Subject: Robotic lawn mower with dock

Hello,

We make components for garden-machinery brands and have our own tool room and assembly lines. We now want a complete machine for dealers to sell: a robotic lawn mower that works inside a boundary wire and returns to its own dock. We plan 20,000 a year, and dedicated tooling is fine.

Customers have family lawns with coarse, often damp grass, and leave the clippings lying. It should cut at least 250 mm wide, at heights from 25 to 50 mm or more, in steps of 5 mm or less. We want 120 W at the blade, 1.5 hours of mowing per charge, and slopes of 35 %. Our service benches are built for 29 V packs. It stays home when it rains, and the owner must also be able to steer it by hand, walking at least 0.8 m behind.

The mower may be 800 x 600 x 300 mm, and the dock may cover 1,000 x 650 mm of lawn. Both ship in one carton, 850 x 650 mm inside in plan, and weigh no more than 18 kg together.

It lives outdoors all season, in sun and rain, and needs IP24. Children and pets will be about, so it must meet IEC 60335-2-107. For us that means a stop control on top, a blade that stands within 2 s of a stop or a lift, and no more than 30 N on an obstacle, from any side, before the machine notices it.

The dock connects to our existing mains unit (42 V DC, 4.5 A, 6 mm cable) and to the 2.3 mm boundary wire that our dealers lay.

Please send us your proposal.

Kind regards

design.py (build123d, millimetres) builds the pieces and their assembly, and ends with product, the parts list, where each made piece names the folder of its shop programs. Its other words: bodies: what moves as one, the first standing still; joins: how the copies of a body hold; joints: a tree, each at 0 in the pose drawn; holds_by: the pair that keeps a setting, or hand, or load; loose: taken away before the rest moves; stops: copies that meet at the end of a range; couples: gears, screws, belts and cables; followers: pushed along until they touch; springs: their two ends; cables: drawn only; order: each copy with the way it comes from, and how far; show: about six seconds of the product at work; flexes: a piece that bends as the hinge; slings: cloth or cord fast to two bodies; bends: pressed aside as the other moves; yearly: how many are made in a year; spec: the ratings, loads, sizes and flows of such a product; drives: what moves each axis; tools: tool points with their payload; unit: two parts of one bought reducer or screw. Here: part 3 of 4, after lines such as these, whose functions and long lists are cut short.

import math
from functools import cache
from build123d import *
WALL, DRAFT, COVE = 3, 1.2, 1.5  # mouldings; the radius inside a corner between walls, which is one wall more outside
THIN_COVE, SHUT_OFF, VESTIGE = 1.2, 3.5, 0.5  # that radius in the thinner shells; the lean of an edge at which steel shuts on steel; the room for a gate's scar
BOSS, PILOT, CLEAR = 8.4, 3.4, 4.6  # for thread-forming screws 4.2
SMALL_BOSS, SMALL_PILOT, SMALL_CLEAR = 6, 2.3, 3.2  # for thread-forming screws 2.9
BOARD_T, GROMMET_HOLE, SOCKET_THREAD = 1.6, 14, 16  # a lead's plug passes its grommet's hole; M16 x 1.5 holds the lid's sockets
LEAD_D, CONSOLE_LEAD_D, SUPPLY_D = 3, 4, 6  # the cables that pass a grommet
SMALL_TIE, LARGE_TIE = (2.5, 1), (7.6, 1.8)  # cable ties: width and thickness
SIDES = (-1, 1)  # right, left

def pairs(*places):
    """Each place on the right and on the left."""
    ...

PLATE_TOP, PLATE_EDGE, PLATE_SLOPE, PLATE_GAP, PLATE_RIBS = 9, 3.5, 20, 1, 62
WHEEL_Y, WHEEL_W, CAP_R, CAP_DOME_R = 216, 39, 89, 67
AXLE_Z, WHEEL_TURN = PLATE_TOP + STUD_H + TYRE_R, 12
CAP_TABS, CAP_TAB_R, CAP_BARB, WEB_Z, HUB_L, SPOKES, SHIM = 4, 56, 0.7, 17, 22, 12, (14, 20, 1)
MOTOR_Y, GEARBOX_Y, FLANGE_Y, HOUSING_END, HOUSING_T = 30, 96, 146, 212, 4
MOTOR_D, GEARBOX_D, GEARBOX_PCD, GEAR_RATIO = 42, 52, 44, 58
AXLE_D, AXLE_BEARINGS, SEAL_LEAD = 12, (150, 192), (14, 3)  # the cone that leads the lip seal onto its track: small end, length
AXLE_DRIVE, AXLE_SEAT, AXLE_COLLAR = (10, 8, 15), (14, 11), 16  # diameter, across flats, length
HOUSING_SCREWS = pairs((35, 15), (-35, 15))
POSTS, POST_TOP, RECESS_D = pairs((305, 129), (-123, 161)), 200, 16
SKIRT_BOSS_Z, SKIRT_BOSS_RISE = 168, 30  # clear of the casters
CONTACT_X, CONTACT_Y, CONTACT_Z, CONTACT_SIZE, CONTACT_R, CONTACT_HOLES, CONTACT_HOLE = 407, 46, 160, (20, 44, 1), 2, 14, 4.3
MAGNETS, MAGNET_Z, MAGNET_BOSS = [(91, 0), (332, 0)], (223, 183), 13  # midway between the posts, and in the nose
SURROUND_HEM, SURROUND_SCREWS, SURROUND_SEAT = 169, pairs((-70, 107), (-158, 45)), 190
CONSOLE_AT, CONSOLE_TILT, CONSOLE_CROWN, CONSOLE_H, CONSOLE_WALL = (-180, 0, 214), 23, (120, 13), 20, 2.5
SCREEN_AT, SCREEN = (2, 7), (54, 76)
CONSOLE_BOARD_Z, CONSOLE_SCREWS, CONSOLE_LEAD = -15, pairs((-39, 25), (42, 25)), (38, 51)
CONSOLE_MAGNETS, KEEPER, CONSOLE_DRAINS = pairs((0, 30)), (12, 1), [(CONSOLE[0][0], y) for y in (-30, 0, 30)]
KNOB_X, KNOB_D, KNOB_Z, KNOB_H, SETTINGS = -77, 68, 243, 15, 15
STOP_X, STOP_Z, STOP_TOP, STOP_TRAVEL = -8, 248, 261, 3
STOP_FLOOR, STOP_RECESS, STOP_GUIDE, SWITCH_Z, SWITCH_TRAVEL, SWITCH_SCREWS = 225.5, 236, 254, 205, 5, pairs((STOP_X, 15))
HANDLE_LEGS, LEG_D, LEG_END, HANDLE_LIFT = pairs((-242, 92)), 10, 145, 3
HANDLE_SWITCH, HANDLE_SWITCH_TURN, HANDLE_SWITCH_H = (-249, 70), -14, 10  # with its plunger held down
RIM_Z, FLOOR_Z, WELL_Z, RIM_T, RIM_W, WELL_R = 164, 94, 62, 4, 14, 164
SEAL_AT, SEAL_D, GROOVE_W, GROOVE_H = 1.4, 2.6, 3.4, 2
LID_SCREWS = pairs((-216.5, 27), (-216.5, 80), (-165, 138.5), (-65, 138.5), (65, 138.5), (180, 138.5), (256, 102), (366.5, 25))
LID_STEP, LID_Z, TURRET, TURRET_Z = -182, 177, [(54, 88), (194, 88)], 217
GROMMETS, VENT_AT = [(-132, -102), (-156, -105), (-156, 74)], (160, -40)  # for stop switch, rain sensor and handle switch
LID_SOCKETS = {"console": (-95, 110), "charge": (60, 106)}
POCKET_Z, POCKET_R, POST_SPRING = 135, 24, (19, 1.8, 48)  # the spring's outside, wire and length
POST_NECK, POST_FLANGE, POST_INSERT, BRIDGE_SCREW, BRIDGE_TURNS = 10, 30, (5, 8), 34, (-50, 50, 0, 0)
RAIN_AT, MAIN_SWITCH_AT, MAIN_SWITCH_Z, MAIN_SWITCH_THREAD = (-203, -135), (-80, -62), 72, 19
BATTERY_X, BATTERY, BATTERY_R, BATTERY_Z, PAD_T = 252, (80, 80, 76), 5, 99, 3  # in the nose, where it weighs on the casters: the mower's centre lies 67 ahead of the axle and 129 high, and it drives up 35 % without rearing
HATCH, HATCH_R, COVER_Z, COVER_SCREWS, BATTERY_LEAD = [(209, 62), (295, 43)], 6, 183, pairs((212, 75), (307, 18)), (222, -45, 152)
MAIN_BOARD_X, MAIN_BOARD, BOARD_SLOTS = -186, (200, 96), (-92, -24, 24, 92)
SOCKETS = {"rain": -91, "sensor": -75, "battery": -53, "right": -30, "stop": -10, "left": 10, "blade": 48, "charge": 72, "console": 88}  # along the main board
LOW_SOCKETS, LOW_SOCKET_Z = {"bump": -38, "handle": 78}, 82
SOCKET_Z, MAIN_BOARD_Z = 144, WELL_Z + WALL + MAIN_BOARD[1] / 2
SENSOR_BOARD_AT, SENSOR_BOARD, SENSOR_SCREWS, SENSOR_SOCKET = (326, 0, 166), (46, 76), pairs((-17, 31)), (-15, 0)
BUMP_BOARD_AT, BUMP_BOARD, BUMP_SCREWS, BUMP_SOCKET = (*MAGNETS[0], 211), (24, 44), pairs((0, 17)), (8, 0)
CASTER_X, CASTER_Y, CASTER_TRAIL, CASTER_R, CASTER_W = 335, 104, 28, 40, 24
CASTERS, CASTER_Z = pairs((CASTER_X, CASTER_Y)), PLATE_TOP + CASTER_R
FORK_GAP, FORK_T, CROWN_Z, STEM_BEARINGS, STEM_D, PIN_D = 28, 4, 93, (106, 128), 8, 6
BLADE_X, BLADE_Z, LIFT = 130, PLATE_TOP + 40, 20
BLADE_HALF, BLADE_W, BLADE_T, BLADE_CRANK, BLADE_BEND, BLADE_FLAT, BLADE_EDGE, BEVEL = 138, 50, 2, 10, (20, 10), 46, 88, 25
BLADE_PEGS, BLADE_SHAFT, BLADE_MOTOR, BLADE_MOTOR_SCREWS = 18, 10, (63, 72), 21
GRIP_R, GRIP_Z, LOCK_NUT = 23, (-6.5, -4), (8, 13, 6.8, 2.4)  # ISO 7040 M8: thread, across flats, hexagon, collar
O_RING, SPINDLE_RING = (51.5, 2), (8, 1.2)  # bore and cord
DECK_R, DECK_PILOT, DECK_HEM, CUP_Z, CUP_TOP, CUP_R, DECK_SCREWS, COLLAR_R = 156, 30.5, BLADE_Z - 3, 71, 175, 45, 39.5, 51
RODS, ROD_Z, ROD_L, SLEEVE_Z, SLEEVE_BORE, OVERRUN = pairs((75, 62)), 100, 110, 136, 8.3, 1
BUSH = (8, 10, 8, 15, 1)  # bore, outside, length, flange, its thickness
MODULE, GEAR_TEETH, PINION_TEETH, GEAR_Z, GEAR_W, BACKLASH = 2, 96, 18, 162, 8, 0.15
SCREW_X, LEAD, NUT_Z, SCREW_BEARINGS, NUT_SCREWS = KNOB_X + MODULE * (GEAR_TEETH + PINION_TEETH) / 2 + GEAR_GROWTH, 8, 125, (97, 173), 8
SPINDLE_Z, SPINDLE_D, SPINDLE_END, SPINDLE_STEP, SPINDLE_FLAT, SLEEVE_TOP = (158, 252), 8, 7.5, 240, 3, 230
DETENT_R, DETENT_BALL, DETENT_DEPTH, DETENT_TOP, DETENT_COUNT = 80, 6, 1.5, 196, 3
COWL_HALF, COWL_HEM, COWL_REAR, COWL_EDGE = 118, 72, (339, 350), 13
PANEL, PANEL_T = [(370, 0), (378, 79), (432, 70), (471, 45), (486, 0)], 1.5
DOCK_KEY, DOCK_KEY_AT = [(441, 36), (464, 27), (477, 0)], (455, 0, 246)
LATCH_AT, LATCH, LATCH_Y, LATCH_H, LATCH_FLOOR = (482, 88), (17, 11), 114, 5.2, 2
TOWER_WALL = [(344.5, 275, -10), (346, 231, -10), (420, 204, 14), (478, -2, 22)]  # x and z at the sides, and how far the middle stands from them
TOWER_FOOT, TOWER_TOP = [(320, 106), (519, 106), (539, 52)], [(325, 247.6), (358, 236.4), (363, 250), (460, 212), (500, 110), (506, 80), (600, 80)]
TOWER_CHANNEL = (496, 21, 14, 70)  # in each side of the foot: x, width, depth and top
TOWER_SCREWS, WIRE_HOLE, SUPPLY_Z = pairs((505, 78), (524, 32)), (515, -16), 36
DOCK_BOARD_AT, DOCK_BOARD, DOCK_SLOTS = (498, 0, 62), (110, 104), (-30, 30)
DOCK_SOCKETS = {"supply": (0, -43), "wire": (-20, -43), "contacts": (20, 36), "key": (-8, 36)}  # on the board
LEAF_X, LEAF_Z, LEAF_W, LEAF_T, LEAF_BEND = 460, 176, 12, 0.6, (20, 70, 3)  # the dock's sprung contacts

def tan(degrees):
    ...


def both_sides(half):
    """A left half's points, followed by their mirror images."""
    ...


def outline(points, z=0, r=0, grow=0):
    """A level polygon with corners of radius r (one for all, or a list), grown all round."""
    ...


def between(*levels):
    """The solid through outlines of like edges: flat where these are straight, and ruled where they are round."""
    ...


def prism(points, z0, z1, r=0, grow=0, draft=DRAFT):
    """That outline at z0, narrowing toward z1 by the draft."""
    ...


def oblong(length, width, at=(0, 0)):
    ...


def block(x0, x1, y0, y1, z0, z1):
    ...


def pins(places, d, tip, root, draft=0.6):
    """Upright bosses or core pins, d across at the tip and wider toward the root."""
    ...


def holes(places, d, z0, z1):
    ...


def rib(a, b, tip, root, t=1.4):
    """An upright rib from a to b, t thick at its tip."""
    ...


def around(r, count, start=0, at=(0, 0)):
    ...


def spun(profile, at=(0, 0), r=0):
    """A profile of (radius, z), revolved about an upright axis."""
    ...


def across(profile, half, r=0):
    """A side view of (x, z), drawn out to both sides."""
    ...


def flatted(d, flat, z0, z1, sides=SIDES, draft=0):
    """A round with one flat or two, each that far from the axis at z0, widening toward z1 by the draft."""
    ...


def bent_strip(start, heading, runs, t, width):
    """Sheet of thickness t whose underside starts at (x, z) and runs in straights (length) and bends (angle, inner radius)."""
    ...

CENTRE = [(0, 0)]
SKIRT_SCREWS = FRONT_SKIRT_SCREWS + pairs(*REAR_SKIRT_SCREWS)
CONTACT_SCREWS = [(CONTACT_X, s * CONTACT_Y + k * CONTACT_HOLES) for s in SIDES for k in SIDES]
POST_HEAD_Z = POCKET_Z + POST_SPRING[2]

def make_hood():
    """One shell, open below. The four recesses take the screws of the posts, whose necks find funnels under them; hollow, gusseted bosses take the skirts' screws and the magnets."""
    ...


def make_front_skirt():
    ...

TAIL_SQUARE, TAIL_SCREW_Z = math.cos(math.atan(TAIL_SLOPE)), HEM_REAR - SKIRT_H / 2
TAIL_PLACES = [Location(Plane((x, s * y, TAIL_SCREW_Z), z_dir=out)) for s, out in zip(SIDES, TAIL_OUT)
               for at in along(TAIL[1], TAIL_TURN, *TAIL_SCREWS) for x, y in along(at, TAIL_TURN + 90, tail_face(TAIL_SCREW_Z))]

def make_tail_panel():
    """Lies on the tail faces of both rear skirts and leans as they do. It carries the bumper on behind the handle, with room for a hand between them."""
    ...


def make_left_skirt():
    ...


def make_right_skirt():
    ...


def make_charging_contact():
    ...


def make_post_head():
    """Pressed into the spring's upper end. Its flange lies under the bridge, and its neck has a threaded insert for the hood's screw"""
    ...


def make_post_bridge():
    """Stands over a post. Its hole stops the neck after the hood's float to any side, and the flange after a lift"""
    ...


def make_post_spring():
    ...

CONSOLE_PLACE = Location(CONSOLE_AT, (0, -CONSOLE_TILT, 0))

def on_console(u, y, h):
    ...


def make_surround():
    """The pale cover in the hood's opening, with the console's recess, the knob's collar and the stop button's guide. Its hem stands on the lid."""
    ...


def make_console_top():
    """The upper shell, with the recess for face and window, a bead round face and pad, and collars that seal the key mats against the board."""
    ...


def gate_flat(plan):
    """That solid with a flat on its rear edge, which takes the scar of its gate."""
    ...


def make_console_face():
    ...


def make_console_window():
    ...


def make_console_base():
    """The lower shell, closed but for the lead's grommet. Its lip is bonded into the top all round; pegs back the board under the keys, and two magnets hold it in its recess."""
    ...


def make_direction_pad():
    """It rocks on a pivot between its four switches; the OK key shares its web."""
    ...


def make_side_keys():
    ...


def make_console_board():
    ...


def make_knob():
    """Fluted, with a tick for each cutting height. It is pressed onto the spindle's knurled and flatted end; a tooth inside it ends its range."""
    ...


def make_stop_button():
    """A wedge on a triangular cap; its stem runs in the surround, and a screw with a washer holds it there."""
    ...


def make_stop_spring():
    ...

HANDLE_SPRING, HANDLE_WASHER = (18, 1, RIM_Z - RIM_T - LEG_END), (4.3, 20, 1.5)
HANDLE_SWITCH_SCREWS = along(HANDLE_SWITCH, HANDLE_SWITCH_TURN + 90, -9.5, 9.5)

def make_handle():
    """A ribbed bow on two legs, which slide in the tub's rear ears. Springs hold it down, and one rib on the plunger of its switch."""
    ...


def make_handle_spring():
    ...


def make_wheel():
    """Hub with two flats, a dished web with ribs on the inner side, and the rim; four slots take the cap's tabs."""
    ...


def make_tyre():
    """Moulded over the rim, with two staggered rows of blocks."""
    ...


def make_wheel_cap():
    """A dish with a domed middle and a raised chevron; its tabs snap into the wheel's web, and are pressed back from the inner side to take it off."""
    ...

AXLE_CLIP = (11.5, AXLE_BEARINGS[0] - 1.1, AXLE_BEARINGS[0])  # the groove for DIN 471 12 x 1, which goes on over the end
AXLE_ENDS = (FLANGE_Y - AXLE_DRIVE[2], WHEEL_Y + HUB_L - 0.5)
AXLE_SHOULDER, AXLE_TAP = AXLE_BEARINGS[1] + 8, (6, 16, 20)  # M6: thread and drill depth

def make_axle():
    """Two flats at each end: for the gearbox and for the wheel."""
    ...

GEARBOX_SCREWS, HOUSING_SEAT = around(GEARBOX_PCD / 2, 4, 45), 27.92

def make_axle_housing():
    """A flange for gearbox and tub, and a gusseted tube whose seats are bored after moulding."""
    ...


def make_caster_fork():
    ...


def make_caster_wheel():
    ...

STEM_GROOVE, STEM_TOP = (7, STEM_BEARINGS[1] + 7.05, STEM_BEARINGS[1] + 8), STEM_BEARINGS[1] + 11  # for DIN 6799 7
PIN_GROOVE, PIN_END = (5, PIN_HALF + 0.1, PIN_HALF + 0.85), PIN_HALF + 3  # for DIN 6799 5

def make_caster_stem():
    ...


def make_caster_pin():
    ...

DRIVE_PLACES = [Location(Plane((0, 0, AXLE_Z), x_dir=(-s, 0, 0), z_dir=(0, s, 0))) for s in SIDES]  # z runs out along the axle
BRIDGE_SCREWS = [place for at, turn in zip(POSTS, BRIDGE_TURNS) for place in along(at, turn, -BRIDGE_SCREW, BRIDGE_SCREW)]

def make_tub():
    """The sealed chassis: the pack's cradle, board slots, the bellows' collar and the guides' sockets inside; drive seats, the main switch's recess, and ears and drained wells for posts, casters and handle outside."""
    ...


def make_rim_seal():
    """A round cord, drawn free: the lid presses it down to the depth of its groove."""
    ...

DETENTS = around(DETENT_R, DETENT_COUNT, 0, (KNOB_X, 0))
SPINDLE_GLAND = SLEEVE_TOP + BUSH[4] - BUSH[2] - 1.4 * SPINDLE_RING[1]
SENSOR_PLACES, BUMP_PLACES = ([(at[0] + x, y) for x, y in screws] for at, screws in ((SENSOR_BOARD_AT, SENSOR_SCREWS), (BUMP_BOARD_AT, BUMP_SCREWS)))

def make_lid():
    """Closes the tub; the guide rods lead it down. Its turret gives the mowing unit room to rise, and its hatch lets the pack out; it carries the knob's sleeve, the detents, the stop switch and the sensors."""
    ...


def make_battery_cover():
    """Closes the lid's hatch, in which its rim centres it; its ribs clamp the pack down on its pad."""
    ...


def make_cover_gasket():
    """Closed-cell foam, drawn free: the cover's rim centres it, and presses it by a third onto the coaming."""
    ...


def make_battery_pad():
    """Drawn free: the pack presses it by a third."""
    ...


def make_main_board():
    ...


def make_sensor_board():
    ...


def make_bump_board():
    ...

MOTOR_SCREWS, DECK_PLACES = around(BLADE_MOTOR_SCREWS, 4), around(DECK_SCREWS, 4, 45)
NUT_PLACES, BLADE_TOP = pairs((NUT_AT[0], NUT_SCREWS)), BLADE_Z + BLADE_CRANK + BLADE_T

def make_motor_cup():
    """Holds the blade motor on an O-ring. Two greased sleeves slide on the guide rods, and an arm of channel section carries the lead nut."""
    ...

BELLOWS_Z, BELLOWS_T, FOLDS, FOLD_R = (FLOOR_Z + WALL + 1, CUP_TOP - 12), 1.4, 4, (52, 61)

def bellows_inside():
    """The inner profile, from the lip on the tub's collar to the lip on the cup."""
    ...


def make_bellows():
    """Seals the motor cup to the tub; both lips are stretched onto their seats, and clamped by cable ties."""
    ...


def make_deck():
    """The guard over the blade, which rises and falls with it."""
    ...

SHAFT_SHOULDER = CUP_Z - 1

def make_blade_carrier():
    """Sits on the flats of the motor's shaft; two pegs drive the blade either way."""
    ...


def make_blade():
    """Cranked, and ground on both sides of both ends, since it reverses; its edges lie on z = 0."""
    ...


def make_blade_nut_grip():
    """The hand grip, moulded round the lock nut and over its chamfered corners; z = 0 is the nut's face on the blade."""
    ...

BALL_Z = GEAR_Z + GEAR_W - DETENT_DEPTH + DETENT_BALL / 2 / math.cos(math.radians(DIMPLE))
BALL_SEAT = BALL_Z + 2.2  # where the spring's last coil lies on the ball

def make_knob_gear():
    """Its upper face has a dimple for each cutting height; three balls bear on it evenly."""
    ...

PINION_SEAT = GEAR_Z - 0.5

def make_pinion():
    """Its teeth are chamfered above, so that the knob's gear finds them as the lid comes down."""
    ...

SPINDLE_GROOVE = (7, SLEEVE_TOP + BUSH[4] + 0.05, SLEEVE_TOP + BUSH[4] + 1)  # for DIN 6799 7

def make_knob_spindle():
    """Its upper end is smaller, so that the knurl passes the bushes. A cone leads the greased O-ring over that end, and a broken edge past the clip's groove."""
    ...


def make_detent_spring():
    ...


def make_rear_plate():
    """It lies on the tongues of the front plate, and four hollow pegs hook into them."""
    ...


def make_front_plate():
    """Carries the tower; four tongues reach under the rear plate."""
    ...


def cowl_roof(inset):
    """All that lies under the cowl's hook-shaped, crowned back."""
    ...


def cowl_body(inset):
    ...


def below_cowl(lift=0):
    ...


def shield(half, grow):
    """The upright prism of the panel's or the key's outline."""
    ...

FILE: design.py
def latch_holes(y0, y1):
    hole = prism(oblong(*LATCH, LATCH_AT), y0, y1, LATCH[1] / 2 - 0.5, draft=-0.6).moved(Location(Plane.XZ))
    return [hole, hole.mirror(Plane.XZ)]


def board_slots(x, places, tip, root, stop, reach=(8, 8)):
    """Ribs across an upright board, each with a slot for its edge as deep as stop; a funnel catches the board 3 mm to either side."""
    out = math.copysign(1, tip - root)
    return [rib((x - reach[0], y), (x + BOARD_T + reach[1], y), tip, root, 1.6) - between(
        *(outline(oblong(BOARD_T + play, 8, (x + BOARD_T / 2, y)), z) for z, play in ((stop, 0.1), (tip - 4 * out, 0.35), (tip + 0.1 * out, 6.4)))) for y in places]


def make_cowl():
    """The green shell over the tower, with the panel's recess, the switch's well and the slots for the board's upper edge."""
    x, y, z = DOCK_KEY_AT
    top = DOCK_BOARD_AT[2] + DOCK_BOARD[1]
    with BuildPart() as room:
        add(cowl_body(WALL))
        add([*pins([(x, y)], 23, z - 2, 290, 1), *board_slots(DOCK_BOARD_AT[0], DOCK_SLOTS, top - 9, 250, top + 0.6)], mode=Mode.SUBTRACT)
    with BuildPart() as cowl:
        add(cowl_body(0))
        tongue = between(*(outline(oblong(w, 4, (LATCH_AT[0], half - 2)), z) for w, half, z in ((28, COWL_HALF + 1.3, COWL_HEM - 1), (20, COWL_HALF - 1.7, 145))))
        add([tongue, tongue.mirror(Plane.XZ)])
        add(below_cowl(), mode=Mode.SUBTRACT)
        add(room.part, mode=Mode.SUBTRACT)
        add(shield(PANEL, 0.2) - cowl_roof(PANEL_T), mode=Mode.SUBTRACT)
        add([*pins([(x, y)], 18, z, 290, 1), *holes([(x, y)], 7.1, z - 3, z + 1), *latch_holes(COWL_HALF - 6, COWL_HALF + 4)], mode=Mode.SUBTRACT)
    return cowl.part


def make_dock_panel():
    with BuildPart() as panel:
        add(gate_flat(shield(PANEL, 0)))
        add(cowl_roof(0), mode=Mode.INTERSECT)
        add(cowl_roof(PANEL_T), mode=Mode.SUBTRACT)
        add(shield(DOCK_KEY, 0.2), mode=Mode.SUBTRACT)
    return panel.part


def make_dock_key():
    x, y, z = DOCK_KEY_AT
    with BuildPart() as key:
        add(shield(DOCK_KEY, 0))
        add(cowl_roof(PANEL_T), mode=Mode.SUBTRACT)
        add(pins([(x, y)], 5, z + 8, 280, 1))
        add(cowl_roof(-0.7), mode=Mode.INTERSECT)
    return key.part


def make_cowl_latch():
    """An oval cup in the cowl's window. A screw holds it to the tower"""
    with BuildPart() as latch:
        add(prism(oblong(*LATCH), 0, LATCH_H, LATCH[1] / 2 - 0.5, -0.15, -0.6))
        add([prism(oblong(*LATCH), LATCH_FLOOR, LATCH_H + 1, LATCH[1] / 2 - 0.5, -1.4, -0.6), *holes(CENTRE, SMALL_CLEAR, -1, LATCH_H)], mode=Mode.SUBTRACT)
    return latch.part


def tower_body(inset):
    def section(y):
        points = [(x + bow * (1 - (y / 110) ** 2), z) for x, z, bow in TOWER_WALL]
        return Plane.XZ.offset(-y) * outline([*points, (620, points[-1][1]), (620, points[0][1])], 0, [0, 4, 30, 0, 0, 0], -inset)
    plan = prism(both_sides(TOWER_FOOT), PLATE_TOP + inset, 265, [0, 12, 80, 80, 12, 0], -inset, -1)
    x, width, depth, top = TOWER_CHANNEL
    channels = [prism(oblong(width, 2 * depth, (x, s * TOWER_FOOT[0][1])), PLATE_TOP - 1, top + inset, 2, inset) for s in SIDES]
    return (Solid.make_loft([section(y) for y in (-120, 0, 120)]) & plan).cut(*channels).solid()


def above_tower(drop=0):
    return across([*((x - drop, z - drop) for x, z in TOWER_TOP), (600, 300), (300, 300), (300, TOWER_TOP[0][1])], 200)


LEAF_SCREWS = pairs((LEAF_X, CONTACT_Y))


def leaf_windows(z0=120, z1=210):
    return [prism(oblong(18, LEAF_W + 4, (LEAF_X - 16, y)), z1, z0, grow=(z1 - LEAF_Z) * tan(SHUT_OFF), draft=SHUT_OFF) for _, y in LEAF_SCREWS]


def leaf_cores():
    """They hollow the contacts' bosses from below."""
    return pins(LEAF_SCREWS, 5.2, LEAF_Z - 14.5, 90, 0.6)


LATCH_PLACES = [Location(Plane((LATCH_AT[0], s * LATCH_Y, LATCH_AT[1]), x_dir=(1, 0, 0), z_dir=(0, s, 0))) for s in SIDES]


def latch_pilots():
    return [place * pins(CENTRE, SMALL_PILOT - 0.1, -11, 1, 0.5)[0] for place in LATCH_PLACES]


def supply_hole(length=14):
    """It widens outward, so that its slide draws and the grommet's lip finds its way in."""
    inside = 7
    return Solid.make_cone(GROMMET_HOLE / 2 - (inside - WALL) * tan(DRAFT), GROMMET_HOLE / 2 + (length - inside + WALL) * tan(DRAFT), length, Plane((TOWER_FOOT[-1][0] - inside, 0, SUPPLY_Z), z_dir=(1, 0, 0)))


def make_tower():
    """Screwed to the plate; it holds the board upright, and the two sprung contacts, which reach out through windows."""
    x, _, z = DOCK_BOARD_AT
    with BuildPart() as room:
        add(tower_body(WALL))
        add([*pins(TOWER_SCREWS, BOSS, PLATE_TOP + 14, PLATE_TOP), *pins(LEAF_SCREWS, 9.5, LEAF_Z, 60), *board_slots(x, DOCK_SLOTS, z + 16, PLATE_TOP, z, (40, 7)),
             *(rib((x - 40, s * (DOCK_BOARD[0] / 2 + 1)), (x + 8, s * (DOCK_BOARD[0] / 2 + 1)), z + 16, PLATE_TOP) for s in SIDES)], mode=Mode.SUBTRACT)
    with BuildPart() as tower:
        add(tower_body(0))
        add(above_tower(), mode=Mode.SUBTRACT)
        add(room.part, mode=Mode.SUBTRACT)
        add([place * pins(CENTRE, 7.5, 0, -8, 1)[0] for place in LATCH_PLACES])
        add([*leaf_windows(), *latch_pilots(), supply_hole(), *holes([WIRE_HOLE], 8, PLATE_TOP - 1, PLATE_TOP + 4)], mode=Mode.SUBTRACT)
        add([*pins(TOWER_SCREWS, PILOT - 0.1, PLATE_TOP + 15, PLATE_TOP - 1, 0.5), *pins(LEAF_SCREWS, SMALL_PILOT - 0.1, LEAF_Z - 13, LEAF_Z + 1, 0.5), *leaf_cores()], mode=Mode.SUBTRACT)
    return tower.part


LEAF_ROOT, LEAF_FLAT, LEAF_TIP = 7, 14, 18
LEAF_ARM = (LEAF_Z - CONTACT_Z - CONTACT_SIZE[2] + 0.3 - (2 * LEAF_BEND[2] + LEAF_T) * (1 - math.cos(math.radians(LEAF_BEND[0])))) / math.sin(math.radians(LEAF_BEND[0]))
LEAF_RUNS = [LEAF_FLAT, (-LEAF_BEND[0], LEAF_BEND[2]), LEAF_ARM, (LEAF_BEND[1], LEAF_BEND[2]), LEAF_TIP]


def make_dock_contact():
    """It points along +x from its screw, and is drawn as it lies on the mower's contact. Free, its toe hangs 8.5 mm lower, and its tip still 3 mm above that contact.
    At 0.45 N/mm, less 1.7 mm that the hood gives, it presses with 3 N and wipes as the mower drives in."""
    with BuildPart() as leaf:
        add(bent_strip((-LEAF_ROOT, 0), 0, LEAF_RUNS, LEAF_T, LEAF_W))
        add(holes(CENTRE, SMALL_CLEAR, -1, 1), mode=Mode.SUBTRACT)
    return leaf.part


def bare_board(length, width, screws=()):
    with BuildPart() as board:
        with BuildSketch():
            Rectangle(length, width)
            if screws:
                with Locations(*screws):
                    Circle(SMALL_CLEAR / 2, mode=Mode.SUBTRACT)
        extrude(amount=BOARD_T)
    return board.part


def make_dock_board():
    return bare_board(*DOCK_BOARD)


# ---------------------------------------------------------------- bought parts

def turned(profile, *cuts):
    with BuildPart() as part:
        add(spun(profile))
        if cuts:
            add(list(cuts), mode=Mode.SUBTRACT)
    return part.part


def hexagon(flats, z0, z1):
    return prism(around(flats / math.sqrt(3), 6), z0, z1, draft=0)


def cross_recess(d, top):
    return [block(-a, a, -b, b, top * 0.45, top + 1) for a, b in ((d * 0.5, d * 0.1), (d * 0.1, d * 0.5))]


def make_tapping_screw(d, length):
    head, high = 0.95 * d, 0.83 * d
    return turned([(0, -length), (0.1 * d, -length), (d / 2, 0.8 * d - length), (d / 2, 0), (head, 0), (head, 0.55 * high), (0.62 * d, high), (0, high)], *cross_recess(d, high))


def make_cap_screw(d, length):
    return turned([(0, -length), (d / 2 - 0.4, -length), (d / 2, 0.4 - length), (d / 2, 0), (0.875 * d, 0), (0.875 * d, 0.9 * d), (0.79 * d, d), (0, d)], hexagon(0.75 * d, 0.45 * d, d + 1))


def make_button_screw(d, length, head):
    high = 0.55 * d
    return turned([(0, -length), (d / 2 - 0.4, -length), (d / 2, 0.4 - length), (d / 2, 0), (head / 2, 0), (head / 2, 0.15 * high), (0.45 * head, 0.45 * high), (0.27 * head, high), (0, high)], hexagon(0.63 * d, 0.3 * high, high + 1))

def make_ring(bore, outside, high):
    return turned([(bore / 2, 0), (outside / 2, 0), (outside / 2, high), (bore / 2, high)])


def make_insert():
    d, depth = POST_INSERT
    return turned([(2, -depth), (d / 2, -depth), (d / 2, 0), (2, 0)])


def make_nut(d, flats, high, collar=0):
    face, corner = flats / 2 + 0.02, flats / math.sqrt(3) + 0.02
    chamfer = 0.8 * (corner - face)
    with BuildPart() as nut:
        add(hexagon(flats, 0, high))
        add(spun([(0, 0), (face, 0), (corner, chamfer), (corner, high - chamfer), (face, high), (0, high)]), mode=Mode.INTERSECT)
        if collar:
            add(pins(CENTRE, 0.8 * flats, high + collar, high, 18))
        add(holes(CENTRE, d, -1, 20), mode=Mode.SUBTRACT)
    return nut.part


def make_clip(groove, outside, t):
    return turned([(groove / 2, 0), (outside / 2, 0), (outside / 2, t), (groove / 2, t)], prism([(0, 0.42 * groove), (0, -0.42 * groove), (groove * 0.3, -0.42 * groove), (outside, -outside * 0.5), (outside, outside * 0.5), (groove * 0.3, 0.42 * groove)], -1, 2, draft=0))


def make_circlip(groove, t):
    """DIN 471, with its two lugs."""
    with BuildPart() as ring:
        add([make_ring(groove, groove + 3.2, t), prism(oblong(3.6, 7, (groove / 2 + 1.4, 0)), 0, t, 1, draft=0)])
        add([block(0, groove, -0.4, 0.4, 0, t), *holes(CENTRE, groove, 0, t), *holes(pairs((groove / 2 + 1.7, 1.9)), 1.7, 0, t)], mode=Mode.SUBTRACT)
    return ring.part


def make_bush():
    bore, outside, length, flange, t = BUSH
    return turned([(bore / 2 + 0.03, 0), (flange / 2, 0), (flange / 2, t), (outside / 2, t), (outside / 2, length), (bore / 2 + 0.03, length)])


def make_grommet(cable):
    """Drawn free: the hole and the wall both squeeze it."""
    r, low, high = GROMMET_HOLE / 2, 0.2, WALL - 0.2
    return turned([(cable / 2, -1.5), (r - 0.5, -1.5), (r + 1.2, low), (r + 0.7, low), (r + 0.7, high), (r + 2, high), (r + 2, WALL + 1.5), (cable / 2, WALL + 1.5)])


def make_cable_tie(bore, width, t):
    with BuildPart() as tie:
        add([make_ring(bore, bore + 2 * t, width), block(bore / 2 + t / 2, bore / 2 + 3.5 * t, -2 * t, 2 * t, 0, width)])
    return tie.part


def make_disc(d, t):
    return turned([(0, 0), (d / 2, 0), (d / 2, t), (0, t)])


def make_o_ring(bore, cord):
    with BuildPart() as ring:
        Torus((bore + cord) / 2, cord / 2)
    return ring.part


def make_ball():
    with BuildPart() as ball:
        Sphere(DETENT_BALL / 2)
    return ball.part


def make_guide_rod():
    return turned([(0, 0), (3.5, 0), (4, 0.5), (4, ROD_L - 0.5), (3.5, ROD_L), (0, ROD_L)])


def make_wheel_motor():
    """The stator in its case, with the Hall sensors' cap and their plug at the inner end."""
    r = MOTOR_D / 2
    with BuildPart() as motor:
        add(spun([(0, MOTOR_Y), (r - 2, MOTOR_Y), (r - 1, MOTOR_Y + 1), (r - 1, MOTOR_Y + 10), (r, MOTOR_Y + 10), (r, GEARBOX_Y), (3.05, GEARBOX_Y), (3.05, GEARBOX_Y - 6), (10.5, GEARBOX_Y - 6),
                  (10.5, MOTOR_Y + 16), (3.05, MOTOR_Y + 16), (3.05, MOTOR_Y + 8), (0, MOTOR_Y + 8)]))
        add(block(-9, 9, -5, 5, MOTOR_Y - 5, MOTOR_Y))
    return motor.part


def make_wheel_rotor():
    return turned([(0, MOTOR_Y + 8.1), (3, MOTOR_Y + 8.1), (3, MOTOR_Y + 17), (10, MOTOR_Y + 17), (10, GEARBOX_Y - 7), (3, GEARBOX_Y - 7), (3, GEARBOX_Y + 23.5), (0, GEARBOX_Y + 23.5)])


def make_gearbox():
    r = GEARBOX_D / 2
    return turned([(3.05, GEARBOX_Y), (r - 1, GEARBOX_Y), (r, GEARBOX_Y + 1), (r, FLANGE_Y), (13.9, FLANGE_Y), (13.9, FLANGE_Y + 2), (10.5, FLANGE_Y + 2), (10.5, FLANGE_Y), (9.05, FLANGE_Y), (9.05, GEARBOX_Y + 30.1),
                   (18.3, GEARBOX_Y + 30.1), (18.3, GEARBOX_Y + 23.9), (3.05, GEARBOX_Y + 23.9)], *holes(GEARBOX_SCREWS, 4, FLANGE_Y - 9, FLANGE_Y + 1))


def make_gearbox_output():
    return turned([(0, GEARBOX_Y + 24), (18, GEARBOX_Y + 24), (18, GEARBOX_Y + 30), (9, GEARBOX_Y + 30), (9, FLANGE_Y - 0.2), (0, FLANGE_Y - 0.2)],
                  flatted(AXLE_DRIVE[0] + 0.06, AXLE_DRIVE[1] / 2 + 0.03, AXLE_ENDS[0] - 1, FLANGE_Y))


def make_blade_motor():
    r, z, top = BLADE_MOTOR[0] / 2, CUP_Z + WALL, CUP_Z + WALL + BLADE_MOTOR[1]
    with BuildPart() as motor:
        add(spun([(6.05, z - 2), (12.5, z - 2), (12.5, z), (r, z), (r, top - 12), (r - 1, top - 12), (r - 1, top - 2), (r - 3, top), (0, top), (0, top - 8), (6.05, top - 8), (6.05, top - 16), (15.5, top - 16),
                  (15.5, z + 10), (6.05, z + 10)]))
        add(block(14, 26, -9, 9, top, top + 6))
        add(holes(MOTOR_SCREWS, 4, z - 1, z + 9), mode=Mode.SUBTRACT)
    return motor.part


def make_blade_rotor():
    z, top, r = CUP_Z + WALL, CUP_Z + WALL + BLADE_MOTOR[1], BLADE_SHAFT / 2
    return turned([(0, BLADE_Z), (4, BLADE_Z), (4, BLADE_TOP + 0.5), (r, BLADE_TOP + 0.5), (r, SHAFT_SHOULDER), (6, SHAFT_SHOULDER), (6, z + 10.2), (15, z + 10.2), (15, top - 16.2), (6, top - 16.2), (6, top - 8.1), (0, top - 8.1)],
                  block(4, 9, -9, 9, BLADE_TOP, SHAFT_SHOULDER), block(-9, -4, -9, 9, BLADE_TOP, SHAFT_SHOULDER))


def make_lead_screw():
    low, high = SCREW_BEARINGS
    return turned([(0, low), (2.5, low), (2.5, low + 5), (4, low + 5), (4, PINION_SEAT), (2.5, PINION_SEAT), (2.5, high + 5), (0, high + 5)], block(2, 5, -5, 5, PINION_SEAT, high + 6))


def make_lead_nut():
    return turned([(4.03, 0), (11, 0), (11, 3.5), (5.1, 3.5), (5.1, 15), (4.03, 15)], *holes(pairs((0, NUT_SCREWS)), SMALL_CLEAR, -1, 3.5))


def make_battery():
    with BuildPart() as pack:
        with BuildSketch():
            RectangleRounded(*BATTERY[:2], BATTERY_R)
        extrude(amount=BATTERY[2])
        fillet(pack.edges().group_by(Axis.Z)[-1], 2)
        with Locations((BATTERY_LEAD[0] - BATTERY_X, BATTERY_LEAD[1], BATTERY_LEAD[2] - BATTERY_Z)):
            Box(11, 12, 16, align=(Align.CENTER, Align.CENTER, Align.MIN))  # its keyed socket
    return pack.part


def make_stop_switch():
    with BuildPart() as switch:
        add([block(-5, 5, -10, 10, 0, 10), block(-4, 4, -19, 19, 0, 3)])
        add([*holes(CENTRE, 4.1, 1, 11), *holes([(0, y) for _, y in SWITCH_SCREWS], SMALL_CLEAR, -1, 4)], mode=Mode.SUBTRACT)
    return switch.part


STOP_SCREW_Z = STOP_FLOOR - 1.6


def make_stop_plunger():
    return turned([(0, 1 + SWITCH_TRAVEL), (2, 1 + SWITCH_TRAVEL), (2, STOP_SCREW_Z - 3.49 - SWITCH_Z), (0, STOP_SCREW_Z - 3.49 - SWITCH_Z)])


def make_handle_switch():
    with BuildPart() as switch:
        add([block(-3.2, 3.2, -6.5, 6.5, 0, 8), block(-3.2, 3.2, -12.5, 12.5, 0, 2)])
        add([*holes(CENTRE, 2.6, 1, 9), *holes(pairs((0, math.dist(*HANDLE_SWITCH_SCREWS) / 2)), SMALL_CLEAR, -1, 3)], mode=Mode.SUBTRACT)
    return switch.part


def make_handle_plunger():
    return turned([(0, 1.5), (1.25, 1.5), (1.25, HANDLE_SWITCH_H), (0, HANDLE_SWITCH_H)])


def make_main_switch():
    """Its button points down; z = 0 is its gasket's face."""
    r = MAIN_SWITCH_THREAD / 2
    return turned([(0, -5), (7, -5), (7, -3), (r + 2.5, -3), (r + 2.5, 0), (r, 0), (r, 14), (r - 1, 14), (r - 1, 30), (0, 30)])


def make_lid_socket():
    """M12 to IEC 61076-2; z = 0 is its gasket's face."""
    r = SOCKET_THREAD / 2
    return turned([(0, -9), (r, -9), (r, 0), (r + 2, 0), (r + 2, 3), (7, 3), (7, 12), (6, 12), (6, 4), (4.1, 4), (4.1, 11), (0, 11)])


def make_rain_sensor():
    with BuildPart() as sensor:
        add([prism(oblong(14, 32), 0, 3, 3), *pins(pairs((0, 10)), 5, 7, 3)])
        add(holes(CENTRE, SMALL_CLEAR, -1, 4), mode=Mode.SUBTRACT)
    return sensor.part


def make_display():
    with BuildPart() as display:
        add([block(-30, 30, -41, 41, 4, 7), *holes(pairs((-27, 38), (27, 38)), 3, 0, 4)])
    return display.part


def make_dock_switch():
    with BuildPart() as switch:
        add([*holes(CENTRE, 9.5, -14, -2), *holes(CENTRE, 7, -2, 4), *holes(CENTRE, 4, 4, 8), block(-3, 3, -0.3, 0.3, -19.1, -14)])
    return switch.part


# ---------------------------------------------------------------- assembly

def up(places, z, turn=0):
    return [Location((x, y, z), (0, 0, turn)) for x, y in places]


def down(places, z):
    return [Location((x, y, z), (180, 0, 0)) for x, y in places]


def on_drives(*places):
    return [drive * place for drive in DRIVE_PLACES for place in places or [Location()]]


def upright(x, y, z):
    """A board across the mower, with its parts facing forward."""
    return Location(Plane((x, y, z), x_dir=(0, 1, 0), z_dir=(1, 0, 0)))


MOWING, KNOB, SCREW = Location((BLADE_X, 0, 0)), Location((KNOB_X, 0, 0)), Location((SCREW_X, 0, 0))
SUPPLY = Location((TOWER_FOOT[-1][0] + (SUPPLY_Z - PLATE_TOP) * tan(1) - WALL, 0, SUPPLY_Z), (0, 90, 0))
AXLES, WHEELS = (on_drives(*up(CENTRE, z, WHEEL_TURN)) for z in (0, WHEEL_Y))
FORKS = up(CASTERS, 0)
PINS = [fork * Location(Plane((-CASTER_TRAIL, 0, CASTER_Z), x_dir=(1, 0, 0), z_dir=(0, s, 0))) for fork, s in zip(FORKS, SIDES)]

if __name__ == "__main__":
    screw_13, screw_16, screw_19 = (make_tapping_screw(4.2, length) for length in (13, 16, 19))
    small_screw, long_small_screw = make_tapping_screw(2.9, 9.5), make_tapping_screw(2.9, 13)
    cap_screw, button_screw, hood_screw, wheel_screw = make_cap_screw(4, 12), make_button_screw(4, 10, 7.6), make_button_screw(4, 12, 7.6), make_button_screw(6, 16, 10.5)
    washer_4, washer_6, shim, nut_4 = make_ring(4.3, 9, 0.8), make_ring(6.4, 18, 1.6), make_ring(*SHIM), make_nut(4, 7, 3.2, 1.8)
    clip_5, clip_7, circlip = make_clip(5, 11, 0.7), make_clip(7, 14, 0.9), make_circlip(AXLE_CLIP[0], 1)
    inner_6001, outer_6001, inner_608, outer_608 = make_ring(12, 17.1, 8), make_ring(17.7, 28, 8), make_ring(8, 12.5, 7), make_ring(13.1, 22, 7)
    inner_625, outer_625, lip_seal, magnet = make_ring(5, 8.4, 5), make_ring(9, 16, 5), make_ring(AXLE_COLLAR, 28.2, 7), make_disc(10, 5)
    bush, grommet, o_ring, rod, latch, leaf = make_bush(), make_grommet(LEAD_D), make_o_ring(*O_RING), make_guide_rod(), make_cowl_latch(), make_dock_contact()
    wheel, tyre, cap, axle, housing = make_wheel(), make_tyre(), make_wheel_cap(), make_axle(), make_axle_housing()
    motor, rotor, gearbox, output = make_wheel_motor(), make_wheel_rotor(), make_gearbox(), make_gearbox_output()
    fork, caster, stem, pin = make_caster_fork(), make_caster_wheel(), make_caster_stem(), make_caster_pin()
    bridge, spring, head, insert, contact = make_post_bridge(), make_post_spring(), make_post_head(), make_insert(), make_charging_contact()
    handle_spring, handle_washer, lid_socket, socket_nut = make_handle_spring(), make_ring(*HANDLE_WASHER), make_lid_socket(), make_nut(SOCKET_THREAD, 20, 3)
    ball, detent_spring, thin_magnet, keeper = make_ball(), make_detent_spring(), make_disc(10, 3), make_disc(*KEEPER)
    (low_r, low_z), (high_r, high_z) = ((r + BELLOWS_T, z) for r, z in (bellows_inside()[0], bellows_inside()[-2]))
    assembly = Compound(children=[
        Location() * make_front_plate(),  # Front plate-1
        Location() * make_rear_plate(),  # Rear plate-1
        Location() * make_tower(),  # Tower-1
        Location() * make_cowl(),  # Cowl-1
        Location() * make_dock_panel(),  # Dock panel-1
        Location() * make_dock_key(),  # Dock key-1
        Location(DOCK_KEY_AT) * make_dock_switch(),  # Dock switch-1
        Location(DOCK_KEY_AT) * make_nut(7, 10, 2),  # Switch nut-1
        *[place * latch for place in LATCH_PLACES],  # Cowl latch
        *[place * Location((0, 0, LATCH_FLOOR)) * small_screw for place in LATCH_PLACES],  # Latch screw
        upright(DOCK_BOARD_AT[0], 0, DOCK_BOARD_AT[2] + DOCK_BOARD[1] / 2) * make_dock_board(),  # Dock board-1
        *[place * leaf for place in up(LEAF_SCREWS, LEAF_Z, 180)],  # Dock contact
        *[place * small_screw for place in up(LEAF_SCREWS, LEAF_Z + LEAF_T)],  # Dock contact screw
        *[place * screw_16 for place in down(TOWER_SCREWS, PLATE_TOP - WALL)],  # Tower screw
        SUPPLY * make_grommet(SUPPLY_D),  # Dock grommet-1
        SUPPLY * Location((0, 0, -8), (0, 0, 90)) * make_cable_tie(SUPPLY_D, *SMALL_TIE),  # Supply tie-1
        Location() * make_tub(),  # Tub-1
        Location((0, 0, RIM_Z - GROOVE_H)) * make_rim_seal(),  # Rim seal-1
        Location() * make_lid(),  # Lid-1
        *[place * screw_16 for place in up(LID_SCREWS, RIM_Z + WALL)],  # Lid screw
        *[place * grommet for place in up(GROMMETS, LID_Z - WALL)],  # Grommet
        Location((*LID_SOCKETS["console"], LID_Z)) * lid_socket,  # Console socket-1
        Location((*LID_SOCKETS["charge"], LID_Z)) * lid_socket,  # Charging socket-1
        *[place * socket_nut for place in down(LID_SOCKETS.values(), LID_Z - WALL)],  # Socket nut
        Location((*MAIN_SWITCH_AT, MAIN_SWITCH_Z)) * make_main_switch(),  # Main switch-1
        Location((*MAIN_SWITCH_AT, MAIN_SWITCH_Z + WALL)) * make_nut(MAIN_SWITCH_THREAD, 24, 3),  # Main switch nut-1
        Location((*VENT_AT, TURRET_Z)) * make_disc(12, 0.3),  # Vent-1
        Location((BATTERY_X, 0, FLOOR_Z + WALL)) * make_battery_pad(),  # Battery pad-1
        Location((BATTERY_X, 0, BATTERY_Z)) * make_battery(),  # Battery-1
        Location() * make_battery_cover(),  # Battery cover-1
        Location((0, 0, COVER_Z - PAD_T)) * make_cover_gasket(),  # Cover gasket-1
        *[place * screw_13 for place in up(COVER_SCREWS, COVER_Z + WALL)],  # Cover screw
        upright(MAIN_BOARD_X, 0, MAIN_BOARD_Z) * make_main_board(),  # Main board-1
        Location(SENSOR_BOARD_AT, (180, 0, 0)) * make_sensor_board(),  # Sensor board-1
        Location(BUMP_BOARD_AT, (180, 0, 0)) * make_bump_board(),  # Bump board-1
        *[place * small_screw for place in down(SENSOR_PLACES, SENSOR_BOARD_AT[2] - BOARD_T) + down(BUMP_PLACES, BUMP_BOARD_AT[2] - BOARD_T)],  # Sensor screw
        Location((*RAIN_AT, RIM_Z + WALL), (0, 0, 90)) * make_rain_sensor(),  # Rain sensor-1
        Location((*RAIN_AT, RIM_Z + WALL + 3)) * small_screw,  # Rain sensor screw-1
        Location() * make_handle(),  # Handle-1
        *[place * handle_spring for place in up(HANDLE_LEGS, LEG_END)],  # Handle spring
        *[place * handle_washer for place in down(HANDLE_LEGS, LEG_END)],  # Handle washer
        *[place * screw_19 for place in down(HANDLE_LEGS, LEG_END - HANDLE_WASHER[2])],  # Handle screw
        Location((*HANDLE_SWITCH, RIM_Z), (0, 0, HANDLE_SWITCH_TURN)) * make_handle_switch(),  # Handle switch-1
        Location((*HANDLE_SWITCH, RIM_Z)) * make_handle_plunger(),  # Handle plunger-1
        *[place * small_screw for place in up(HANDLE_SWITCH_SCREWS, RIM_Z + 2)],  # Handle switch screw
        *[place * motor for place in on_drives()],  # Wheel motor
        *[place * rotor for place in on_drives()],  # Wheel rotor
        *[place * gearbox for place in on_drives()],  # Gearbox
        *[place * output for place in AXLES],  # Gearbox output
        *[place * housing for place in on_drives()],  # Axle housing
        *[place * cap_screw for place in on_drives(*up(GEARBOX_SCREWS, FLANGE_Y + HOUSING_T))],  # Gearbox screw
        *[place * screw_16 for place in on_drives(*up(HOUSING_SCREWS, FLANGE_Y + HOUSING_T))],  # Housing screw
        *[place * o_ring for place in on_drives(Location((0, 0, FLANGE_Y - 0.8)))],  # O-ring
        *[place * outer_6001 for place in on_drives(*(Location((0, 0, z)) for z in AXLE_BEARINGS))],  # Axle bearing outer
        *[place * inner_6001 for place in on_drives(*(Location((0, 0, z)) for z in AXLE_BEARINGS))],  # Axle bearing inner
        *[place * lip_seal for place in on_drives(Location((0, 0, HOUSING_END - 7.5)))],  # Lip seal
        *[place * axle for place in AXLES],  # Axle
        *[place * circlip for place in on_drives(Location((0, 0, AXLE_CLIP[2] - 1)))],  # Axle clip
        *[place * shim for place in WHEELS],  # Wheel shim
        *[place * wheel for place in WHEELS],  # Wheel
        *[place * tyre for place in WHEELS],  # Tyre
        *[place * washer_6 for place in on_drives(Location((0, 0, WHEEL_Y + HUB_L)))],  # Wheel washer
        *[place * wheel_screw for place in on_drives(Location((0, 0, WHEEL_Y + HUB_L + 1.6)))],  # Wheel screw
        *[place * cap for place in WHEELS],  # Wheel cap
        *[place * fork for place in FORKS],  # Caster fork
        *[place * stem for place in FORKS],  # Caster stem
        *[place * Location((0, 0, z)) * outer_608 for place in FORKS for z in STEM_BEARINGS],  # Stem bearing outer
        *[place * Location((0, 0, z)) * inner_608 for place in FORKS for z in STEM_BEARINGS],  # Stem bearing inner
        *[place * Location((0, 0, STEM_GROOVE[1])) * clip_7 for place in FORKS],  # Stem clip
        *[place * caster for place in PINS],  # Caster wheel
        *[place * pin for place in PINS],  # Caster pin
        *[place * Location((0, 0, PIN_GROOVE[1])) * clip_5 for place in PINS],  # Pin clip
        MOWING * make_motor_cup(),  # Motor cup-1
        Location((BLADE_X, 0, CUP_Z + WALL - 0.8)) * o_ring,  # Motor O-ring-1
        MOWING * make_blade_motor(),  # Blade motor-1
        MOWING * make_blade_rotor(),  # Blade rotor-1
        *[MOWING * place * button_screw for place in down(MOTOR_SCREWS, CUP_Z)],  # Motor screw
        MOWING * make_bellows(),  # Bellows-1
        Location((BLADE_X, 0, low_z + 0.3)) * make_cable_tie(2 * low_r, *LARGE_TIE),  # Lower tie-1
        Location((BLADE_X, 0, high_z + 3)) * make_cable_tie(2 * high_r, *LARGE_TIE),  # Upper tie-1
        MOWING * make_deck(),  # Deck-1
        *[MOWING * place * screw_13 for place in down(DECK_PLACES, CUP_Z - WALL)],  # Deck screw
        MOWING * make_blade_carrier(),  # Blade carrier-1
        Location((BLADE_X, 0, BLADE_Z)) * make_blade(),  # Blade-1
        Location((BLADE_X, 0, BLADE_TOP - BLADE_T), (180, 0, 0)) * make_nut(*LOCK_NUT),  # Lock nut-1
        Location((BLADE_X, 0, BLADE_TOP - BLADE_T)) * make_blade_nut_grip(),  # Blade nut grip-1
        *[place * rod for place in up(RODS, ROD_Z)],  # Guide rod
        SCREW * make_lead_screw(),  # Lead screw-1
        Location((SCREW_X, 0, NUT_Z)) * make_lead_nut(),  # Lead nut-1
        *[MOWING * place * long_small_screw for place in down(NUT_PLACES, NUT_Z)],  # Nut screw
        *[Location((SCREW_X, 0, z)) * outer_625 for z in SCREW_BEARINGS],  # Screw bearing outer
        *[Location((SCREW_X, 0, z)) * inner_625 for z in SCREW_BEARINGS],  # Screw bearing inner
        SCREW * make_pinion(),  # Pinion-1
        KNOB * make_knob_gear(),  # Knob gear-1
        KNOB * make_knob_spindle(),  # Knob spindle-1
        *[place * bush for place in up([(KNOB_X, 0)], GEAR_Z + GEAR_W + 0.2) + down([(KNOB_X, 0)], SLEEVE_TOP + BUSH[4])],  # Spindle bush
        Location((KNOB_X, 0, SPINDLE_GLAND + 0.7 * SPINDLE_RING[1])) * make_o_ring(*SPINDLE_RING),  # Spindle O-ring-1
        Location((KNOB_X, 0, SPINDLE_GROOVE[1])) * clip_7,  # Spindle clip-1
        Location((KNOB_X, 0, SPINDLE_Z[0] - 0.8)) * washer_4,  # Gear washer-1
        Location((KNOB_X, 0, SPINDLE_Z[0] - 0.8), (180, 0, 0)) * button_screw,  # Gear screw-1
        *[place * ball for place in up(DETENTS, BALL_Z)],  # Detent ball
        *[place * detent_spring for place in up(DETENTS, BALL_SEAT)],  # Detent spring
        Location((KNOB_X, 0, KNOB_Z)) * make_knob(),  # Knob-1
        Location() * make_surround(),  # Surround-1
        *[place * screw_13 for place in up(SURROUND_SCREWS, SURROUND_SEAT + WALL)],  # Surround screw
        *[CONSOLE_PLACE * place * keeper for place in up(CONSOLE_MAGNETS, -CONSOLE_H - KEEPER[1])],  # Keeper
        Location() * make_stop_button(),  # Stop button-1
        Location((STOP_X, 0, STOP_FLOOR + WALL)) * make_stop_spring(),  # Stop spring-1
        Location((STOP_X, 0, STOP_SCREW_Z)) * make_ring(4.3, 12, 1.6),  # Stop washer-1
        Location((STOP_X, 0, STOP_SCREW_Z), (180, 0, 0)) * screw_13,  # Stop screw-1
        Location((STOP_X, 0, SWITCH_Z)) * make_stop_switch(),  # Stop switch-1
        Location((STOP_X, 0, SWITCH_Z)) * make_stop_plunger(),  # Stop plunger-1
        *[place * small_screw for place in up(SWITCH_SCREWS, SWITCH_Z + 3)],  # Switch screw
        CONSOLE_PLACE * make_console_top(),  # Console top-1
        CONSOLE_PLACE * make_console_base(),  # Console base-1
        *[CONSOLE_PLACE * place * thin_magnet for place in up(CONSOLE_MAGNETS, -CONSOLE_H)],  # Console magnet
        CONSOLE_PLACE * make_console_face(),  # Console face-1
        CONSOLE_PLACE * make_console_window(),  # Console window-1
        CONSOLE_PLACE * make_direction_pad(),  # Direction pad-1
        CONSOLE_PLACE * make_side_keys(),  # Side keys-1
        CONSOLE_PLACE * Location((0, 0, CONSOLE_BOARD_Z)) * make_console_board(),  # Console board-1
        CONSOLE_PLACE * Location((*SCREEN_AT, CONSOLE_BOARD_Z + BOARD_T)) * make_display(),  # Display-1
        *[CONSOLE_PLACE * place * small_screw for place in down(CONSOLE_SCREWS, CONSOLE_BOARD_Z)],  # Console screw
        CONSOLE_PLACE * Location((*CONSOLE_LEAD, -CONSOLE_H)) * make_grommet(CONSOLE_LEAD_D),  # Console grommet-1
        CONSOLE_PLACE * Location((*CONSOLE_LEAD, CONSOLE_BOARD_Z + 1.5), (0, 0, 90)) * make_cable_tie(CONSOLE_LEAD_D, *SMALL_TIE),  # Lead tie-1
        *[place * spring for place in up(POSTS, POCKET_Z)],  # Post spring
        *[place * head for place in up(POSTS, POST_HEAD_Z)],  # Post head
        *[place * insert for place in up(POSTS, POST_TOP)],  # Post insert
        *[Location((*at, 0), (0, 0, turn)) * bridge for at, turn in zip(POSTS, BRIDGE_TURNS)],  # Post bridge
        *[place * screw_16 for place in up(BRIDGE_SCREWS, RIM_Z + WALL)],  # Post screw
        Location() * make_hood(),  # Hood-1
        *[place * hood_screw for place in up(POSTS, POST_TOP + WALL)],  # Hood screw
        Location() * make_front_skirt(),  # Front skirt-1
        Location() * make_left_skirt(),  # Left skirt-1
        Location() * make_right_skirt(),  # Right skirt-1
        *[place * screw_16 for place in down(SKIRT_SCREWS, SKIRT_BOSS_Z - WALL)],  # Skirt screw
        Location() * make_tail_panel(),  # Tail panel-1
        *[place * Location((0, 0, WALL * TAIL_SQUARE)) * hood_screw for place in TAIL_PLACES],  # Tail screw
        *[place * Location((0, 0, -(WALL + 0.6) * TAIL_SQUARE), (180, 0, 0)) * nut_4 for place in TAIL_PLACES],  # Tail nut
        *[Location((*at, z)) * magnet for at, z in zip(MAGNETS, MAGNET_Z)],  # Magnet
        *[place * contact for place in up(pairs((CONTACT_X, CONTACT_Y)), CONTACT_Z)],  # Charging contact
        *[place * button_screw for place in up(CONTACT_SCREWS, CONTACT_Z + CONTACT_SIZE[2])],  # Contact screw
        *[place * nut_4 for place in down(CONTACT_SCREWS, CONTACT_Z - WALL)],  # Contact nut
    ])


# ---------------------------------------------------------------- product

def made(material, finish, folder=None, **more):
    return {"folder": folder, "material": material, "finish": finish, **more}


def bought(name, **more):
    return {"bought": name, **more}


def bearing(number):
    return bought(f"BEARING {number}-2RS", material="bearing steel 100Cr6", finish="steel")


def tapped(d, pitch, places, mouth, depth, male=False):
    return [{"male": male, "d": d, "pitch": pitch, "from": [x, y, mouth], "to": [x, y, mouth + depth]} for x, y in places]


def copies(name, *numbers):
    return [f"{name}-{n}" for n in (range(1, numbers[0] + 1) if len(numbers) == 1 else numbers)]


def put(names, way=(0, 0, 1), travel=60, **more):
    return {"put": [names] if isinstance(names, str) else names, "from": list(way), "travel": travel, **more}


def first(*names):
    return {"put": list(names)}


def tied(name):
    return {"put": [name], "in_place": "tied"}


def led(names, *path):
    return {"put": [names] if isinstance(names, str) else names, "path": [list(move) for move in path]}


def lead(d, finish, body, *points):
    """A cable through points; a name among them changes the body that carries it, and a fourth item gives its direction."""
    stations = []
    for point in points:
        if isinstance(point, str):
            body = point
        else:
            stations.append((body, Vector(point[:3]), point[3:]))
    ways = [Vector(way[0]) if way else (at - stations[max(k - 1, 0)][1]).normalized() + (stations[min(k + 1, len(stations) - 1)][1] - at).normalized() if 0 < k < len(stations) - 1
            else stations[max(k, 1)][1] - stations[max(k, 1) - 1][1] for k, (_, at, way) in enumerate(stations)]
    return {"d": d, "finish": finish, "through": [[name, list(at), list(way.normalized())] for (name, at, _), way in zip(stations, ways)]}

FORWARD, BACK, UP, DOWN, LEFT, RIGHT = (1, 0, 0), (-1, 0, 0), (0, 0, 1), (0, 0, -1), (0, 1, 0), (0, -1, 0)
GREEN, GREY, PALE, DARK, BLACK = "#3dbb55 plastic", "#5c6260 plastic", "#dedbd2 plastic", "#454b52 plastic", "#1d1f20 plastic"
HANDS = ("right", "left")
NORMAL = tuple(Vector(on_console(0, 0, 1)) - Vector(CONSOLE_AT))
GEARMOTOR = "brushless motor 24 V 25 W, 42 mm frame, 2080 rpm, three Hall sensors, with planetary gearbox 52 mm 58:1"
BLADE_DRIVE = "brushless motor 24 V 120 W, 63 mm frame, 3150 rpm, three Hall sensors, winding thermistor, two sealed ball bearings"
LEAD_SET = "lead screw Tr8x8, four starts, ends turned, with flanged acetal nut"
SWITCH = "sealed plunger switch IP67, two normally closed contacts, 30 V 1 A, opens at 1.5 mm of its 5 mm travel"
HANDLE_SENSOR = "sealed plunger switch IP67, normally open, 30 V 0.1 A, 1 N, closed over the last 1.5 mm of its 3 mm travel"
BACK_OUT, SWING = 280, 2 * CASTER_TRAIL  # as far as the drive wheels stay on the plate; the way in which the casters swing round


def socket(name):
    return (MAIN_BOARD_X + 14, {**SOCKETS, **LOW_SOCKETS}[name], SOCKET_Z if name in SOCKETS else LOW_SOCKET_Z, FORWARD)


def through_lid(at):
    return (*at, LID_Z - 9, UP), (*at, LID_Z + 2, UP)


def dock_socket(name, way, aside=0):
    y, z = DOCK_SOCKETS[name]
    return (DOCK_BOARD_AT[0] + 8, y + aside, DOCK_BOARD_AT[2] + DOCK_BOARD[1] / 2 + z, way)


PIECES = {
    "Front plate": made("PP-GF30", "#70737a plastic"), "Rear plate": made("PP-GF30", "#70737a plastic"),
    "Tower": made("PP", BLACK), "Cowl": made("ASA", GREEN), "Dock panel": made("ASA", PALE), "Dock key": made("rubber EPDM", "#3a4048 rubber"), "Cowl latch": made("PA6", BLACK),
    "Dock board": made("FR4", "green"), "Dock contact": made("phosphor bronze", "nickel", flexible=True),
    "Dock switch": bought("push switch, panel mount M7 x 0.75, 30 V 0.5 A", finish="black plastic", grams=3, threads=tapped(7, 0.75, CENTRE, 4, -6, True)),
    "Switch nut": bought("panel nut M7 x 0.75", material="brass C360", finish="nickel", threads=tapped(7, 0.75, CENTRE, 0, 2)),
    **{name: bought(f"sealing grommet {d} x {GROMMET_HOLE} x {WALL}", material="rubber EPDM", finish="black rubber") for name, d in (("Grommet", LEAD_D), ("Console grommet", CONSOLE_LEAD_D), ("Dock grommet", SUPPLY_D))},
    **{f"{name} tie": bought(f"cable tie {size}", material="PA6", finish="black plastic") for name, size in (("Supply", "2.5 x 100"), ("Lead", "2.5 x 100"), ("Lower", "7.6 x 370"), ("Upper", "7.6 x 370"))},
    "Tub": made("PP-GF30", BLACK), "Lid": made("PP-GF30", BLACK), "Rim seal": made("silicone", "grey rubber"), "Vent": bought("weld-on vent membrane 12, PTFE on PP fleece", material="PP", finish="white plastic"),
    "Battery": bought("lithium-ion pack 29 V 4.5 Ah, 16 cells 18650, with protection board, balancing, 15 A fuse and thermistor", finish="blue plastic", grams=950),
    "Battery pad": made("foam", "grey foam"), "Battery cover": made("PP-GF30", BLACK), "Cover gasket": made("foam", "black foam"),
    "Main board": made("FR4", "green"), "Sensor board": made("FR4", "green"), "Bump board": made("FR4", "green"),
    "Main switch": bought("sealed latching push switch IP67 with gasket, panel mount M19 x 1, 36 V DC 20 A", finish="black plastic", grams=22, threads=tapped(MAIN_SWITCH_THREAD, 1, CENTRE, 14, -14, True)),
    "Main switch nut": bought("panel nut M19 x 1", material="brass C360", finish="nickel", threads=tapped(MAIN_SWITCH_THREAD, 1, CENTRE, 0, 3)),
    **{f"{name} socket": bought(f"sealed panel socket M12 IP67 with gasket, {poles}, mount M16 x 1.5", finish="black plastic", grams=9, threads=tapped(SOCKET_THREAD, 1.5, CENTRE, -9, 9, True))
       for name, poles in (("Console", "A-coded, 4 poles, 4 A"), ("Charging", "T-coded, 2 poles used, 12 A"))},
    "Socket nut": bought("panel nut M16 x 1.5", material="brass C360", finish="nickel", threads=tapped(SOCKET_THREAD, 1.5, CENTRE, 0, 3)),
    "Rain sensor": bought("rain sensor, two stainless electrodes, potted", finish="black plastic", grams=6), "Handle": made("PP-GF30", DARK), "Handle spring": made("stainless steel 304", "steel"),
    "Handle washer": bought("washer 4.3 x 20 x 1.5", material="stainless steel 304", finish="steel"),
    "Handle switch": bought(HANDLE_SENSOR, finish="black plastic", grams=2), "Handle plunger": bought(HANDLE_SENSOR, finish="red plastic", grams=0.2),
    "Wheel motor": bought(GEARMOTOR, finish="black paint", grams=330), "Wheel rotor": bought(GEARMOTOR, finish="steel", grams=110),
    "Gearbox": bought(GEARMOTOR, finish="aluminium", grams=380, threads=tapped(4, 0.7, GEARBOX_SCREWS, FLANGE_Y, -9)), "Gearbox output": bought(GEARMOTOR, finish="steel", grams=80),
    "Axle housing": made("PA6-GF30", BLACK), "Axle": made("steel C45", "zinc steel", threads=tapped(6, 1, CENTRE, AXLE_ENDS[1], -AXLE_TAP[1])),
    "Axle bearing outer": bearing(6001), "Axle bearing inner": bearing(6001), "Axle clip": bought("circlip DIN 471 12 x 1", material="spring steel", finish="blackened steel", flexible=True), "O-ring": bought("ORING 51.5x2"),
    "Motor O-ring": bought("ORING 51.5x2"), "Spindle O-ring": bought("ORING 8x1.2"), "Wheel shim": bought("shim ring DIN 988 14 x 20 x 1", material="stainless steel 304", finish="steel"),
    "Lip seal": bought("radial shaft seal 16 x 28 x 7", material="rubber NBR", finish="black rubber", grams=5),
    "Wheel": made("PP-GF30", BLACK), "Tyre": made("TPE", "#202322 rubber"), "Wheel cap": made("PP", "#cfcdc4 plastic"),
    "Wheel washer": bought("washer ISO 7093 M6", material="stainless steel 304", finish="steel"), "Wheel screw": bought("ISO7380 M6x16"), "Gearbox screw": bought("ISO4762 M4x12"),
    "Caster fork": made("PA6-GF30", BLACK), "Caster wheel": made("PA6", BLACK), "Caster stem": made("bolt steel 23MnB4", "zinc steel"), "Caster pin": made("cold-heading steel C10C", "zinc steel"),
    "Stem bearing outer": bearing(608), "Stem bearing inner": bearing(608), "Stem clip": bought("DIN6799 7"), "Pin clip": bought("DIN6799 5"),
    "Motor cup": made("PA6-GF30", BLACK), "Bellows": made("rubber EPDM", "black rubber"), "Deck": made("PP-GF30", BLACK), "Blade carrier": made("PA6-GF30", BLACK),
    "Blade": made("spring steel", "zinc steel"), "Blade nut grip": made("PP-GF30", "#e2572b plastic"), "Lock nut": bought("ISO7040 M8"),
